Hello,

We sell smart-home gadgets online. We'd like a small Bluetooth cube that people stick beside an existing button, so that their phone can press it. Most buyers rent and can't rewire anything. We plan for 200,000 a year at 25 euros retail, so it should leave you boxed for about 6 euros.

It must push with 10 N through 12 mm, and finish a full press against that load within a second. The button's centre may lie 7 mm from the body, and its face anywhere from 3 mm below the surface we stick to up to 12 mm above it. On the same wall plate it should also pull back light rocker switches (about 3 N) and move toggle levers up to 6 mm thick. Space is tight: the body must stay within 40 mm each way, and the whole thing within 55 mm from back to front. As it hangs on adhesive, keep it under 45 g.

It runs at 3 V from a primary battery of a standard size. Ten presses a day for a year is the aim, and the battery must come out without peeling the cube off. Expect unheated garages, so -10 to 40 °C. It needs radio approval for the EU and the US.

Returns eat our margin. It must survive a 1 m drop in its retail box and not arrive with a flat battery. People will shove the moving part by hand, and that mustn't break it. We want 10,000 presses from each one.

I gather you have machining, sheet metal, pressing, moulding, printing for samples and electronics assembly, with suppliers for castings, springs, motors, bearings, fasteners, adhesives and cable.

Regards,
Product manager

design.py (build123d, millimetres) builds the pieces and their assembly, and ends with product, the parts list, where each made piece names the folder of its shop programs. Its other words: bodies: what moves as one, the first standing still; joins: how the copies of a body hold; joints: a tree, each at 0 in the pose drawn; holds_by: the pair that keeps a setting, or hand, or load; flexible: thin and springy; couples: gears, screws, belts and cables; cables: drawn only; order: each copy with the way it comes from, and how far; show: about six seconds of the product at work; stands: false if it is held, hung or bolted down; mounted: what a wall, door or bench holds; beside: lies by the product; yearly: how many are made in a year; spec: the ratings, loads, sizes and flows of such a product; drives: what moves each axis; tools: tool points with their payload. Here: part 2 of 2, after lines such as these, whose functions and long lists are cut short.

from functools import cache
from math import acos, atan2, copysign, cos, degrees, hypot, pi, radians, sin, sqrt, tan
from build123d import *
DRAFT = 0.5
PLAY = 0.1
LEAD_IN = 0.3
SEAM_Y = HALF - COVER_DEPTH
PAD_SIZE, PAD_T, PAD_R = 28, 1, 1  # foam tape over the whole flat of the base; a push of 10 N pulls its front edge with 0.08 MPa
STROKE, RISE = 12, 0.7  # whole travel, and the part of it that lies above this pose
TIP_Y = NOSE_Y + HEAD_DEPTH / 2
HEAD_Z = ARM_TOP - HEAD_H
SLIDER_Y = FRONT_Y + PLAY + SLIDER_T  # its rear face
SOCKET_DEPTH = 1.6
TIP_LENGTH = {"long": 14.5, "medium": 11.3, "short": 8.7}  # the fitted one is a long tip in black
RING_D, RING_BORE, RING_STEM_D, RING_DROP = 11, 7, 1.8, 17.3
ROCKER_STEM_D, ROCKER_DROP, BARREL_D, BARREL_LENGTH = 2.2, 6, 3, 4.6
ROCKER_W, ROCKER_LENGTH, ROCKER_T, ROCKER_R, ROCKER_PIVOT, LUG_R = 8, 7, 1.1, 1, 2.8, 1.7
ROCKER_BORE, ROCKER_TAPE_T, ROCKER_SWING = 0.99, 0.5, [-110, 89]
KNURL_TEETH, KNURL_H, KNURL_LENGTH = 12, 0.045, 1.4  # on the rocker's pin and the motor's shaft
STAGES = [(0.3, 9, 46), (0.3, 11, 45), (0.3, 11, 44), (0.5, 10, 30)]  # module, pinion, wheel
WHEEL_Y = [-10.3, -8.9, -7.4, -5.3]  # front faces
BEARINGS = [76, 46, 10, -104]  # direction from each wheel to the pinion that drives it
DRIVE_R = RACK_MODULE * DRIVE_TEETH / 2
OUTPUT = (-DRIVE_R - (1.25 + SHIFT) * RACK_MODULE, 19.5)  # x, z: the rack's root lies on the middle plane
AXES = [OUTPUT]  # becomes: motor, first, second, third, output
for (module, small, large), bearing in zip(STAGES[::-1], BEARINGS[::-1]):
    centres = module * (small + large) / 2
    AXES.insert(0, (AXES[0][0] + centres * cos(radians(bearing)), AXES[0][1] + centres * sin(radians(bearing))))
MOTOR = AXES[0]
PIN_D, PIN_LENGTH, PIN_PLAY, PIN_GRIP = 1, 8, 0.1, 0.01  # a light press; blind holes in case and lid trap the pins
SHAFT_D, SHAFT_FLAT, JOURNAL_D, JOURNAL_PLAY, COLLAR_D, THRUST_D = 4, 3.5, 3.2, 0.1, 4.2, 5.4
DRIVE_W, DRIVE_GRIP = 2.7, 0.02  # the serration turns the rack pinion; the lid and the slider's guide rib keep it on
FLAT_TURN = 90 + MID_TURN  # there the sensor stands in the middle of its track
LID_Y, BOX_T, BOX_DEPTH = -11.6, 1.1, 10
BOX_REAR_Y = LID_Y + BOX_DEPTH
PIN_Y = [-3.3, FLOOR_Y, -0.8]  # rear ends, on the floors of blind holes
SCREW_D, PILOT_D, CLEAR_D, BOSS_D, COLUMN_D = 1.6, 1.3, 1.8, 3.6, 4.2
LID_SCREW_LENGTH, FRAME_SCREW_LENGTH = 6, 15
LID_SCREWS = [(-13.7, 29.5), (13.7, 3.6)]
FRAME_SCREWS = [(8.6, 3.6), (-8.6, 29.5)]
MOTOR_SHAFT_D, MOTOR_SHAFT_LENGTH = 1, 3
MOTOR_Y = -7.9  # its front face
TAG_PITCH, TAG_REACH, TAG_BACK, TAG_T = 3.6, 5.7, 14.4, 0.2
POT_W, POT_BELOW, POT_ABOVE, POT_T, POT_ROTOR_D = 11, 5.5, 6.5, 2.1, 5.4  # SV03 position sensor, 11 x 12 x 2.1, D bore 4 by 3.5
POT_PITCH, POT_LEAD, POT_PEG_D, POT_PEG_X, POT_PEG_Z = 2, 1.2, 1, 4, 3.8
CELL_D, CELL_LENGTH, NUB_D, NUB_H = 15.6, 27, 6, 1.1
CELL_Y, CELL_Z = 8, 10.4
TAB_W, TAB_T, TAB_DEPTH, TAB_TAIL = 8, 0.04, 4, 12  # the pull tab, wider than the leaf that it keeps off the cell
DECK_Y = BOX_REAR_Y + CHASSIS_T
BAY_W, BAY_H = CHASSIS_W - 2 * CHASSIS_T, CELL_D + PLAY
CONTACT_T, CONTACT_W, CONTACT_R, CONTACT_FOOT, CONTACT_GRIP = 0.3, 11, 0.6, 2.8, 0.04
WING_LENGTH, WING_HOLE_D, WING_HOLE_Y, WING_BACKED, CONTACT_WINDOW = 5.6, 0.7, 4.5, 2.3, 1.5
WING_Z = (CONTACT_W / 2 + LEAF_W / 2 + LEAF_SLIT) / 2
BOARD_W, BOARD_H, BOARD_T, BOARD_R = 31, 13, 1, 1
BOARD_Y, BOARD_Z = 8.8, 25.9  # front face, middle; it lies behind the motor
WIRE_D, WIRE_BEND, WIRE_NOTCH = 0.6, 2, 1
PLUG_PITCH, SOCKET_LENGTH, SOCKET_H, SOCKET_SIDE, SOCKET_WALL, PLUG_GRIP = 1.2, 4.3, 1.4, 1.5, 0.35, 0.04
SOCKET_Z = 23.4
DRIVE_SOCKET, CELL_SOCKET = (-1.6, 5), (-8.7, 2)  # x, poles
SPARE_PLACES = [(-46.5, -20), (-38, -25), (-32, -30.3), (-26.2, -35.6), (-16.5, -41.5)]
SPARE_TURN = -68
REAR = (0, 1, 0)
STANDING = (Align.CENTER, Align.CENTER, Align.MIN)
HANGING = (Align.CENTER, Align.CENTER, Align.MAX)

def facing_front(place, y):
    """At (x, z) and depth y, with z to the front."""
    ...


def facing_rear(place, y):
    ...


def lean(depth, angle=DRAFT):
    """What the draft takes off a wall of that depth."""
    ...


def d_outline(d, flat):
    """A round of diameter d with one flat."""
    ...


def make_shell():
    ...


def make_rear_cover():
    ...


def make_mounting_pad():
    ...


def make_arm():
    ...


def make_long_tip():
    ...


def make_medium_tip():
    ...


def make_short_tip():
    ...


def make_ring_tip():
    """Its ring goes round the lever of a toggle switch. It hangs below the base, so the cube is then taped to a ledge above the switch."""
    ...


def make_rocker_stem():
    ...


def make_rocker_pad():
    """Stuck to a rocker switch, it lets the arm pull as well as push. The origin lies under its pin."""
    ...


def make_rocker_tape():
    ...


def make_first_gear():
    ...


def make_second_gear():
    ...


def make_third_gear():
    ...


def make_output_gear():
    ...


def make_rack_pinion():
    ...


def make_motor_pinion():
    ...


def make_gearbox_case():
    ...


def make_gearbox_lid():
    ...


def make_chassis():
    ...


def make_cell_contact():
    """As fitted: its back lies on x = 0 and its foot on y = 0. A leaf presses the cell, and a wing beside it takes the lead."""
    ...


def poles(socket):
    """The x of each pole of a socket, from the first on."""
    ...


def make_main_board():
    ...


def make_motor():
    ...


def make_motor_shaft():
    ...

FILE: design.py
def make_potentiometer():
    with BuildPart() as pot:
        with BuildSketch():
            with Locations((0, (POT_ABOVE - POT_BELOW) / 2)):
                RectangleRounded(POT_W, POT_BELOW + POT_ABOVE, 1)
            Circle(POT_ROTOR_D / 2 + 0.02, mode=Mode.SUBTRACT)
        extrude(amount=-POT_T)
        with Locations(*[(side * POT_PEG_X, POT_PEG_Z) for side in (-1, 1)]):
            Cylinder(POT_PEG_D / 2, BOX_T - 2 * PLAY, align=STANDING)
        with Locations(*[(k * POT_PITCH, POT_ABOVE, -POT_T + LEAD_IN) for k in (-1, 0, 1)]):
            Box(1, POT_LEAD, TAG_T, align=(Align.CENTER, Align.MIN, Align.CENTER))
    return pot.part


def make_potentiometer_rotor():
    with BuildPart() as rotor:
        with BuildSketch():
            Circle(POT_ROTOR_D / 2)
            add(d_outline(SHAFT_D, SHAFT_FLAT), rotation=FLAT_TURN, mode=Mode.SUBTRACT)
        extrude(amount=-POT_T)
    return rotor.part


def plug(count, less=0):
    """Its leads leave toward -y; the shoulders at the other end key it, and take a pull on the leads."""
    width = (count - 1) * PLUG_PITCH + 2 * (SOCKET_SIDE - SOCKET_WALL) - less
    with BuildPart() as body:
        with BuildSketch(Plane.XY.offset(SOCKET_WALL)):
            with Locations((0, SOCKET_LENGTH / 2 - SOCKET_WALL)):
                Rectangle(width - 2 * SOCKET_WALL, SOCKET_LENGTH - SOCKET_WALL, align=(Align.CENTER, Align.MAX))
                Rectangle(width, SOCKET_LENGTH / 3, align=(Align.CENTER, Align.MAX))
        extrude(amount=SOCKET_H - SOCKET_WALL)
    return body.part


def socket(count):
    with BuildPart() as body:
        Box((count - 1) * PLUG_PITCH + 2 * SOCKET_SIDE, SOCKET_LENGTH, SOCKET_H, align=STANDING)
        add(plug(count, PLUG_GRIP), mode=Mode.SUBTRACT)
    return body.part


def make_cell():
    with BuildPart() as cell:
        Cylinder(CELL_D / 2, CELL_LENGTH - NUB_H, align=STANDING)
        fillet(cell.edges().filter_by(GeomType.CIRCLE), 0.6)
        Cylinder(NUB_D / 2, CELL_LENGTH, align=STANDING)
        fillet(cell.faces().sort_by(Axis.Z)[-1].edges(), LEAD_IN)
    return cell.part


def make_pull_tab():
    """As folded for shipping: one leg lies on the cell's flat end, at x = 0, and the tail behind the cell."""
    rear = CELL_D / 2 + PLAY
    with BuildPart() as tab:
        with BuildSketch():
            Polygon((0, -TAB_DEPTH), (TAB_T, -TAB_DEPTH), (TAB_T, rear + TAB_T), (-TAB_TAIL, rear + TAB_T), (-TAB_TAIL, rear), (0, rear), align=None)
        extrude(amount=TAB_W / 2, both=True)
    return tab.part


def make_pin():
    with BuildPart() as pin:
        Cylinder(PIN_D / 2, PIN_LENGTH, align=STANDING)
        chamfer(pin.edges().filter_by(GeomType.CIRCLE), PIN_D / 10)
    return pin.part


def make_rocker_pin():
    """The knurl on its trailing end bites into one lug."""
    with BuildPart() as pin:
        add(make_pin())
        with BuildSketch(Plane.XY.offset(PIN_LENGTH - PLAY)):
            with PolarLocations(PIN_D / 2, KNURL_TEETH):
                Rectangle(KNURL_H * sqrt(2), KNURL_H * sqrt(2), rotation=45)
        extrude(amount=-KNURL_LENGTH)
    return pin.part


def tapping_screw(length):
    head_d, head_h, point = 3, 1.3, 0.8 * SCREW_D
    with BuildPart() as screw:
        with BuildSketch(Plane.XZ) as half:
            Polygon((0, -length), (0.15, -length), (SCREW_D / 2, point - length), (SCREW_D / 2, 0),
                    (head_d / 2, 0), (head_d / 2, head_h), (0, head_h), align=None)
            fillet(half.vertices().sort_by_distance((head_d / 2, head_h, 0))[0], 0.6)
        revolve(axis=Axis.Z)
        with Locations((0, 0, head_h)):
            for turn in (0, 90):
                Box(SCREW_D, 0.35, 0.7, rotation=(0, 0, turn), align=HANGING, mode=Mode.SUBTRACT)
    return screw.part


# ---------------------------------------------------------------- assembly
BASE = Location((0, 0, PAD_T))  # the cube stands on its pad

# Turn of each gear that puts its teeth into the gaps of the next; the output stands at 0
PHASES = [0]
for (module, small, large), bearing in zip(STAGES[::-1], BEARINGS[::-1]):
    PHASES.insert(0, (bearing + 180 - (0.5 - (bearing - PHASES[0]) * large / 360) * 360 / small) % (360 / small))


def point(x, y, z):
    """A place in the cube, in the product's frame."""
    return [x, y, z + PAD_T]


def on_axis(place, y, turn=0):
    """On an axis through (x, z) at depth y, with the piece's z to the front."""
    return BASE * facing_front(place, y) * Rot(0, 0, turn)


def spare(k, z):
    return Location((*SPARE_PLACES[k], z), (0, 0, SPARE_TURN))


def wire(colour, *way):
    """A lead through (point, direction) pairs in the cube."""
    return {"d": WIRE_D, "finish": f"{colour} plastic", "through": [["frame", point(*at), list(toward)] for at, toward in way]}


def on_rear(x):
    """The place of a socket on the board."""
    return Location(Plane(point(x, BOARD_Y + BOARD_T, SOCKET_Z), (-1, 0, 0), REAR))


PLUG_Y, PLUG_Z = BOARD_Y + BOARD_T + (SOCKET_H + SOCKET_WALL) / 2, SOCKET_Z - SOCKET_LENGTH / 2  # where the leads leave the plugs
NOTCH_Z = PLUG_Z - WIRE_BEND
UP, DOWN = (0, 0, 1), (0, 0, -1)


def into_plug(x):
    """The end of each lead: through the board's notch, and up into its plug."""
    return ((x, PLUG_Y - WIRE_BEND, NOTCH_Z), REAR), ((x, PLUG_Y, PLUG_Z), UP)


def cell_wire(colour, side, pole):
    x, y, z = side * (BAY_W / 2 - CONTACT_T - WIRE_D / 2), BOX_REAR_Y + WING_HOLE_Y, CELL_Z + WING_Z
    run, along = CELL_Z + BAY_H / 2 - WIRE_D, (-side, 0, 0)
    return wire(colour, ((x, y, z), UP), ((x - side * (run - z), y, run), along), ((pole + side * WIRE_BEND, y, run), along),
                ((pole, y + WIRE_BEND, run + WIRE_D), (0, 1, 0.5)), *into_plug(pole))


def motor_wire(colour, side, pole):
    """A loop toward the deck gives it the slack to be plugged in."""
    y, z = MOTOR_Y + TAG_BACK, MOTOR[1] + side * TAG_PITCH / 2
    return wire(colour, ((MOTOR[0] - TAG_REACH, y, z), (-1, 0, 0)), ((pole + WIRE_BEND, y, z), (-1, 0, 0)),
                ((pole, y - WIRE_BEND, z), (0, -1, 0)), ((pole, y - 2 * WIRE_BEND, z - WIRE_BEND), DOWN),
                ((pole, y - 2 * WIRE_BEND, PLUG_Z), DOWN), ((pole, y - WIRE_BEND, NOTCH_Z), REAR), *into_plug(pole))


def pot_wire(colour, k, pole):
    x, y, z = OUTPUT[0] + k * POT_PITCH, BOX_REAR_Y + POT_T - LEAD_IN, OUTPUT[1] + POT_ABOVE + POT_LEAD
    lean_in = (pole - x) / 2
    return wire(colour, ((x, y, z), UP), ((x + lean_in, y + WIRE_BEND, z + hypot(lean_in, WIRE_BEND)), (lean_in, WIRE_BEND, 0)),
                ((pole, y + 2 * WIRE_BEND, z), DOWN), ((pole, y + 2 * WIRE_BEND, PLUG_Z), DOWN),
                ((pole, y + 3 * WIRE_BEND, NOTCH_Z), REAR), *into_plug(pole))


ROCKER_PIN_Z = ROCKER_TAPE_T + ROCKER_PIVOT
ROCKER_AXIS = [cos(radians(SPARE_TURN)), sin(radians(SPARE_TURN)), 0]
FOOT_Z = HEAD_Z + SOCKET_DEPTH - TIP_LENGTH["long"]
PRESSED = FOOT_Z + PAD_T - PLAY  # lower end as set for a button that is flush with the mounting face

if __name__ == "__main__":
    pin, contact, long_tip = make_pin(), make_cell_contact(), make_long_tip()
    lid_screw, frame_screw = tapping_screw(LID_SCREW_LENGTH), tapping_screw(FRAME_SCREW_LENGTH)
    assembly = Compound(children=[
        BASE * make_shell(),  # Shell-1
        BASE * make_rear_cover(),  # Rear cover-1
        Location((0, 0, lean(SEAM_Y)), (-DRAFT, 0, 0)) * make_mounting_pad(),  # Mounting pad-1
        BASE * make_arm(),  # Arm-1
        Location(point(0, TIP_Y, HEAD_Z + SOCKET_DEPTH)) * long_tip,  # Tip-1
        BASE * make_gearbox_case(),  # Gearbox case-1
        BASE * make_gearbox_lid(),  # Gearbox lid-1
        *[on_axis(place, end) * pin for place, end in zip(AXES[1:], PIN_Y)],  # Gear pin
        *[on_axis(place, LID_Y) * lid_screw for place in LID_SCREWS],  # Lid screw
        on_axis(MOTOR, MOTOR_Y) * make_motor(),  # Motor-1
        on_axis(MOTOR, MOTOR_Y) * make_motor_shaft(),  # Motor shaft-1
        on_axis(MOTOR, MOTOR_Y - MOTOR_SHAFT_LENGTH, PHASES[0]) * make_motor_pinion(),  # Motor pinion-1
        on_axis(AXES[1], WHEEL_Y[0], PHASES[1]) * make_first_gear(),  # First gear-1
        on_axis(AXES[2], WHEEL_Y[1], PHASES[2]) * make_second_gear(),  # Second gear-1
        on_axis(AXES[3], WHEEL_Y[2], PHASES[3]) * make_third_gear(),  # Third gear-1
        on_axis(OUTPUT, WHEEL_Y[3]) * make_output_gear(),  # Output gear-1
        on_axis(OUTPUT, LID_Y - PLAY - DRIVE_W) * make_rack_pinion(),  # Rack pinion-1
        on_axis(OUTPUT, BOX_REAR_Y) * make_potentiometer(),  # Potentiometer-1
        on_axis(OUTPUT, BOX_REAR_Y) * make_potentiometer_rotor(),  # Potentiometer rotor-1
        BASE * make_chassis(),  # Chassis-1
        *[BASE * facing_rear(place, DECK_Y) * frame_screw for place in FRAME_SCREWS],  # Frame screw
        *[Location(point(0, BOX_REAR_Y, CELL_Z), (0, turn, 0)) * Pos(BAY_W / 2, 0, 0) * contact for turn in (0, 180)],  # Cell contact
        Location(Plane(point(0, BOARD_Y, BOARD_Z), (-1, 0, 0), REAR)) * make_main_board(),  # Main board-1
        on_rear(DRIVE_SOCKET[0]) * socket(DRIVE_SOCKET[1]),  # Drive socket-1
        on_rear(DRIVE_SOCKET[0]) * plug(DRIVE_SOCKET[1]),  # Drive plug-1
        on_rear(CELL_SOCKET[0]) * socket(CELL_SOCKET[1]),  # Cell socket-1
        on_rear(CELL_SOCKET[0]) * plug(CELL_SOCKET[1]),  # Cell plug-1
        Location(point(CELL_LENGTH / 2, CELL_Y, CELL_Z), (0, -90, 0)) * make_cell(),  # Cell-1
        Location(point(CELL_LENGTH / 2, CELL_Y, CELL_Z)) * make_pull_tab(),  # Pull tab-1
        spare(0, RING_DROP + RING_D / 2) * make_ring_tip(),  # Ring tip-1
        spare(1, TIP_LENGTH["long"]) * long_tip,  # Long tip-1
        spare(2, TIP_LENGTH["medium"]) * make_medium_tip(),  # Medium tip-1
        spare(3, TIP_LENGTH["short"]) * make_short_tip(),  # Short tip-1
        spare(4, ROCKER_TAPE_T) * make_rocker_pad(),  # Rocker pad-1
        spare(4, 0) * Pos(0, LUG_R - ROCKER_LENGTH / 2, 0) * make_rocker_tape(),  # Rocker tape-1
        spare(4, ROCKER_PIN_Z) * Location((-PIN_LENGTH / 2, 0, 0), (0, 90, 0)) * make_rocker_pin(),  # Rocker pin-1
        spare(4, ROCKER_PIN_Z + ROCKER_DROP) * make_rocker_stem(),  # Rocker stem-1
    ])

PUSH, RATED, PEAK = 10, 12, 18
FROM_FRONT, FROM_REAR = [0, -1, 0], [0, 1, 0]
SHAFTS = ["rotor", "first gear", "second gear", "third gear", "output"]
GEARS = ["Motor pinion-1", "First gear-1", "Second gear-1", "Third gear-1", "Output gear-1"]
MOTOR_NAME = "brushed DC motor M20, 8 x 10 x 15, 3 V 0.6 A, 18000 rpm, 0.8 mN m stall, knurled shaft"
POT_NAME = "rotary position sensor SV03, 10 kOhm potentiometer, 4 mm D bore"


def made(folder, material, finish):
    return {"folder": folder, "material": material, "finish": finish}


product = {
    "name": "Button pusher",
    "yearly": 200000,
    "pieces": {
        "Shell": made("shell", "ABS", "black plastic"),
        "Rear cover": made("rear_cover", "ABS", "black plastic"),
        "Mounting pad": made("mounting_pad", "foam", "dark grey foam"),
        "Arm": made("arm", "acetal (POM)", "black plastic"),
        "Tip": made("long_tip", "ABS", "black plastic"),
        "Gearbox case": made("gearbox_case", "acetal (POM)", "#2f55a4 plastic"),
        "Gearbox lid": made("gearbox_lid", "acetal (POM)", "#2f55a4 plastic"),
        "Motor pinion": made("motor_pinion", "brass C360", "brass"),
        "First gear": made("first_gear", "acetal (POM)", "white plastic"),
        "Second gear": made("second_gear", "PA6", "#e6dfc8 plastic"),
        "Third gear": made("third_gear", "acetal (POM)", "white plastic"),
        "Output gear": made("output_gear", "PA6-GF30", "#e6dfc8 plastic"),
        "Rack pinion": made("rack_pinion", "PA6-GF30", "#e6dfc8 plastic"),
        "Chassis": made("chassis", "ABS", "dark grey plastic"),
        "Cell contact": {**made("cell_contact", "phosphor bronze", "nickel"), "flexible": True},
        "Main board": made("main_board", "FR4", "green plastic"),
        "Ring tip": made("ring_tip", "ABS", "white plastic"),
        "Long tip": made("long_tip", "ABS", "white plastic"),
        "Medium tip": made("medium_tip", "ABS", "white plastic"),
        "Short tip": made("short_tip", "ABS", "white plastic"),
        "Rocker pad": made("rocker_pad", "ABS", "white plastic"),
        "Rocker stem": made("rocker_stem", "ABS", "white plastic"),
        "Rocker tape": made("rocker_tape", "foam", "white foam"),
        "Gear pin": {"bought": f"ISO2338 {PIN_D}x{PIN_LENGTH}"},
        "Rocker pin": {"bought": f"knurled hinge pin {PIN_D} x {PIN_LENGTH}", "material": "steel", "finish": "blackened steel", "grams": 0.05},
        "Lid screw": {"bought": f"TAPPING {SCREW_D}x{LID_SCREW_LENGTH}"},
        "Frame screw": {"bought": f"TAPPING {SCREW_D}x{FRAME_SCREW_LENGTH}"},
        "Motor": {"bought": MOTOR_NAME, "material": "steel", "finish": "zinc steel", "grams": 4.1},
        "Motor shaft": {"bought": MOTOR_NAME, "material": "steel", "finish": "steel", "grams": 0.08},
        "Potentiometer": {"bought": POT_NAME, "material": "PA6", "finish": "orange plastic", "grams": 0.35},
        "Potentiometer rotor": {"bought": POT_NAME, "material": "PA6", "finish": "white plastic", "grams": 0.05},
        "Drive socket": {"bought": "JST ACH socket BM05B-ACHSS, 5 poles, 2 A", "material": "PA6", "finish": "#e6dfc8 plastic", "grams": 0.05},
        "Drive plug": {"bought": "JST ACH plug ACHR-05V-S, 5 poles, 2 A, on crimped leads", "material": "PA6", "finish": "black plastic", "grams": 0.05},
        "Cell socket": {"bought": "JST ACH socket BM02B-ACHSS, 2 poles, 2 A", "material": "PA6", "finish": "#e6dfc8 plastic", "grams": 0.03},
        "Cell plug": {"bought": "JST ACH plug ACHR-02V-S, 2 poles, 2 A, on crimped leads", "material": "PA6", "finish": "black plastic", "grams": 0.02},
        "Cell": {"bought": "CR2 primary lithium cell 3 V 800 mAh with PTC protection", "material": "steel", "finish": "nickel", "grams": 11},
        "Pull tab": {"bought": "pull tab, die-cut nylon film 0.04 mm, low-tack edges", "material": "PA6", "finish": "yellow plastic", "grams": 0.01, "flexible": True},
    },
    "bodies": {
        "frame": ["Shell-1"],
        "arm": ["Arm-1", "Tip-1"],
        "rotor": ["Motor shaft-1", "Motor pinion-1"],
        "first gear": ["First gear-1"],
        "second gear": ["Second gear-1"],
        "third gear": ["Third gear-1"],
        "output": ["Output gear-1", "Rack pinion-1", "Potentiometer rotor-1"],
        "rocker stem": ["Rocker stem-1"],
    },
    "joins": [
        ["Rear cover-1", "Shell-1", "snap"],
        ["Mounting pad-1", "Shell-1", "glue"],  # the pad and the rocker's tape are self-adhesive on both faces
        ["Tip-1", "Arm-1", "snap"],  # it slides in and out with 3 N
        ["Motor-1", "Gearbox case-1", "press"],
        *[[f"Gear pin-{k}", "Gearbox case-1", "press"] for k in (1, 2, 3)],
        ["Motor pinion-1", "Motor shaft-1", "press"],
        ["Rack pinion-1", "Output gear-1", "press"],
        *[[f"Cell contact-{k}", "Chassis-1", "press"] for k in (1, 2)],  # the gearbox then traps their feet
        ["Pull tab-1", "Cell-1", "glue"],  # tacky along its edges only, until the buyer peels it off
        ["Main board-1", "Chassis-1", "snap"],
        *[[f"{name} socket-1", "Main board-1", "solder"] for name in ("Drive", "Cell")],
        *[[f"{name} plug-1", f"{name} socket-1", "press"] for name in ("Drive", "Cell")],
        ["Rocker pin-1", "Rocker pad-1", "press"],
        ["Rocker tape-1", "Rocker pad-1", "glue"],
    ],
    "joints": [
        {"name": "press", "type": "slide", "on": "frame", "moves": "arm", "at": point(0, SLIDER_Y, OUTPUT[1]),
         "axis": [0, 0, -1], "range": [-RISE, STROKE - RISE]},
        *[{"name": name, "type": "hinge", "on": "frame", "moves": name, "at": point(x, MOTOR_Y, z), "axis": FROM_REAR}
          for name, (x, z) in zip(SHAFTS, AXES)],
        {"name": "rocker", "type": "hinge", "on": "frame", "moves": "rocker stem", "at": [*SPARE_PLACES[4], ROCKER_PIN_Z],
         "axis": ROCKER_AXIS, "range": ROCKER_SWING, "holds_by": "load"},  # it swings freely with the switch that its pad is stuck to
    ],
    "couples": [
        {"follows": "output", "drive": "press", "ratio": degrees(1 / DRIVE_R), "between": ["Rack pinion-1", "Arm-1"]},
        *[{"follows": SHAFTS[k], "drive": SHAFTS[k + 1], "ratio": -large / small, "between": GEARS[k:k + 2]}
          for k, (_, small, large) in reversed(list(enumerate(STAGES)))],
    ],
    # the loaded cell gives 0.49 A and 21 N. The controller cuts off at 18 N (0.43 A). The arm runs 28 mm/s free and 15 mm/s against 10 N.
    # There is no slip clutch: the teeth bear the stall, with under 50 MPa in acetal and about 60 in the glass-filled nylon.
    # At rest the bridge is open, so that a hand turns the motor back with about 10 N.
    "drives": [{"joint": "press", "by": ["Motor-1", "Motor shaft-1"], "rated": RATED, "peak": PEAK, "speed": 20, "brake": False}],
    "tools": [{"on": "Tip-1", "at": point(0, TIP_Y, FOOT_Z), "payload_kg": 1}],
    # One rail: 3 V from the CR2 (0.26 A at 10 N, 0.49 A at stall) > contacts > red and black leads > cell plug in J1 (2 A) > reverse-polarity FET Q1.
    # Motor: red and blue leads > drive plug in J2 (2 A) > bridge U2 (1.8 A) > shunt R1. U1 stops it at the target, on overcurrent or after 2 s.
    # Potentiometer (0.3 mA): brown, yellow and orange leads > the same plug; U1 supplies it while the arm moves, and reads its wiper.
    # Reset switch and blue light sit on the board. There is no brake and no stop button; none of the leads moves in use.
    # Each plug comes on its leads, whose free ends are soldered on the bench, before gearbox and cradle go into the shell.
    "cables": [
        *map(cell_wire, ("black", "red"), (1, -1), poles(CELL_SOCKET)),
        *map(motor_wire, ("red", "blue"), (-1, 1), poles(DRIVE_SOCKET)[:2]),
        *map(pot_wire, ("brown", "yellow", "orange"), (1, 0, -1), poles(DRIVE_SOCKET)[2:]),
    ],
    "order": [
        {"put": ["Shell-1"]},
        {"put": ["Arm-1"], "from": FROM_REAR, "travel": 46},
        {"group": "motor", "steps": [
            {"put": ["Motor-1", "Motor shaft-1"]},
            {"put": ["Motor pinion-1"], "from": FROM_FRONT, "travel": 5},
        ]},
        {"group": "gearbox", "steps": [
            {"put": ["Gearbox case-1"]},
            {"put": ["Gear pin-1", "Gear pin-2", "Gear pin-3"], "from": FROM_FRONT, "travel": 12},
            {"put": ["@motor"], "from": FROM_REAR, "travel": 14},
            *[{"put": [gear], "from": FROM_FRONT, "travel": 14} for gear in GEARS[:0:-1]],
            {"put": ["Gearbox lid-1"], "from": FROM_FRONT, "travel": 10},
            {"put": ["Lid screw-1", "Lid screw-2"], "from": FROM_FRONT, "travel": 10},
            {"put": ["Rack pinion-1"], "from": FROM_FRONT, "travel": 6},
            {"put": ["Potentiometer-1", "Potentiometer rotor-1"], "from": FROM_REAR, "travel": 12},  # then the drive plug's five leads are soldered on
        ]},
        {"put": ["@gearbox"], "from": FROM_REAR, "travel": 32},
        {"group": "cradle", "steps": [
            {"put": ["Chassis-1"]},
            {"put": ["Cell contact-1", "Cell contact-2"], "from": FROM_FRONT, "travel": 14},  # then the cell plug's two leads are soldered on
        ]},
        {"put": ["@cradle"], "from": FROM_REAR, "travel": 20},
        {"put": ["Frame screw-1", "Frame screw-2"], "from": FROM_REAR, "travel": 32},
        {"group": "board", "steps": [
            {"put": ["Main board-1"]},
            {"put": ["Drive socket-1", "Cell socket-1"], "from": FROM_REAR, "travel": 5},
        ]},
        {"put": ["@board"], "from": FROM_REAR, "travel": 12},  # both plugs hang in the empty cell bay meanwhile
        {"put": ["Drive plug-1", "Cell plug-1"], "from": FROM_REAR, "travel": 6},
        {"group": "cell", "steps": [
            {"put": ["Cell-1"]},
            {"put": ["Pull tab-1"], "from": [1, 0, 0], "travel": 16},
        ]},
        {"put": ["@cell"], "from": FROM_REAR, "travel": 18},
        {"put": ["Rear cover-1"], "from": FROM_REAR, "travel": 10},
        {"put": ["Tip-1"], "from": [1, 0, 0], "travel": 22},
        {"put": ["Mounting pad-1"], "from": [0, 0, -1], "travel": 5},
        {"group": "rocker tip", "steps": [
            {"put": ["Rocker pad-1"]},
            {"put": ["Rocker stem-1"], "from": [0, 0, 1], "travel": 6},
            {"put": ["Rocker pin-1"], "from": ROCKER_AXIS, "travel": 10},
            {"put": ["Rocker tape-1"], "from": [0, 0, -1], "travel": 3},
        ]},
        {"put": ["@rocker tip"], "from": [0, 0, 1], "travel": 40},
        {"put": ["Ring tip-1", "Long tip-1", "Medium tip-1", "Short tip-1"], "from": [0, 0, 1], "travel": 40},
    ],
    "show": [
        {"move": {"press": PRESSED}, "seconds": 0.7},
        {"move": {"press": PRESSED}, "seconds": 0.5},
        {"move": {"press": -RISE}, "seconds": 0.7},
        {"move": {"press": -RISE}, "seconds": 0.6},
        {"move": {"press": PRESSED}, "seconds": 0.7},
        {"move": {"press": PRESSED}, "seconds": 1.5},
        {"move": {"press": -RISE}, "seconds": 0.7},
        {"move": {"press": 0}, "seconds": 0.6},
    ],
    "stands": False,
    "mounted": ["Mounting pad-1"],
    "beside": ["Ring tip-1", "Long tip-1", "Medium tip-1", "Short tip-1", "Rocker pad-1", "Rocker tape-1", "Rocker pin-1", "Rocker stem-1"],
    "spec": {
        "grams": 38,
        "work": [{"drive": "press", "by": "motor", "out": "press", "travel": STROKE, "newtons": PUSH, "rated": PEAK}],
        "volts": 3,
        "loads": [{"on": "Tip-1", "newtons": PUSH, "way": [0, 0, 1], "at": point(0, TIP_Y, FOOT_Z)}],
    },
}
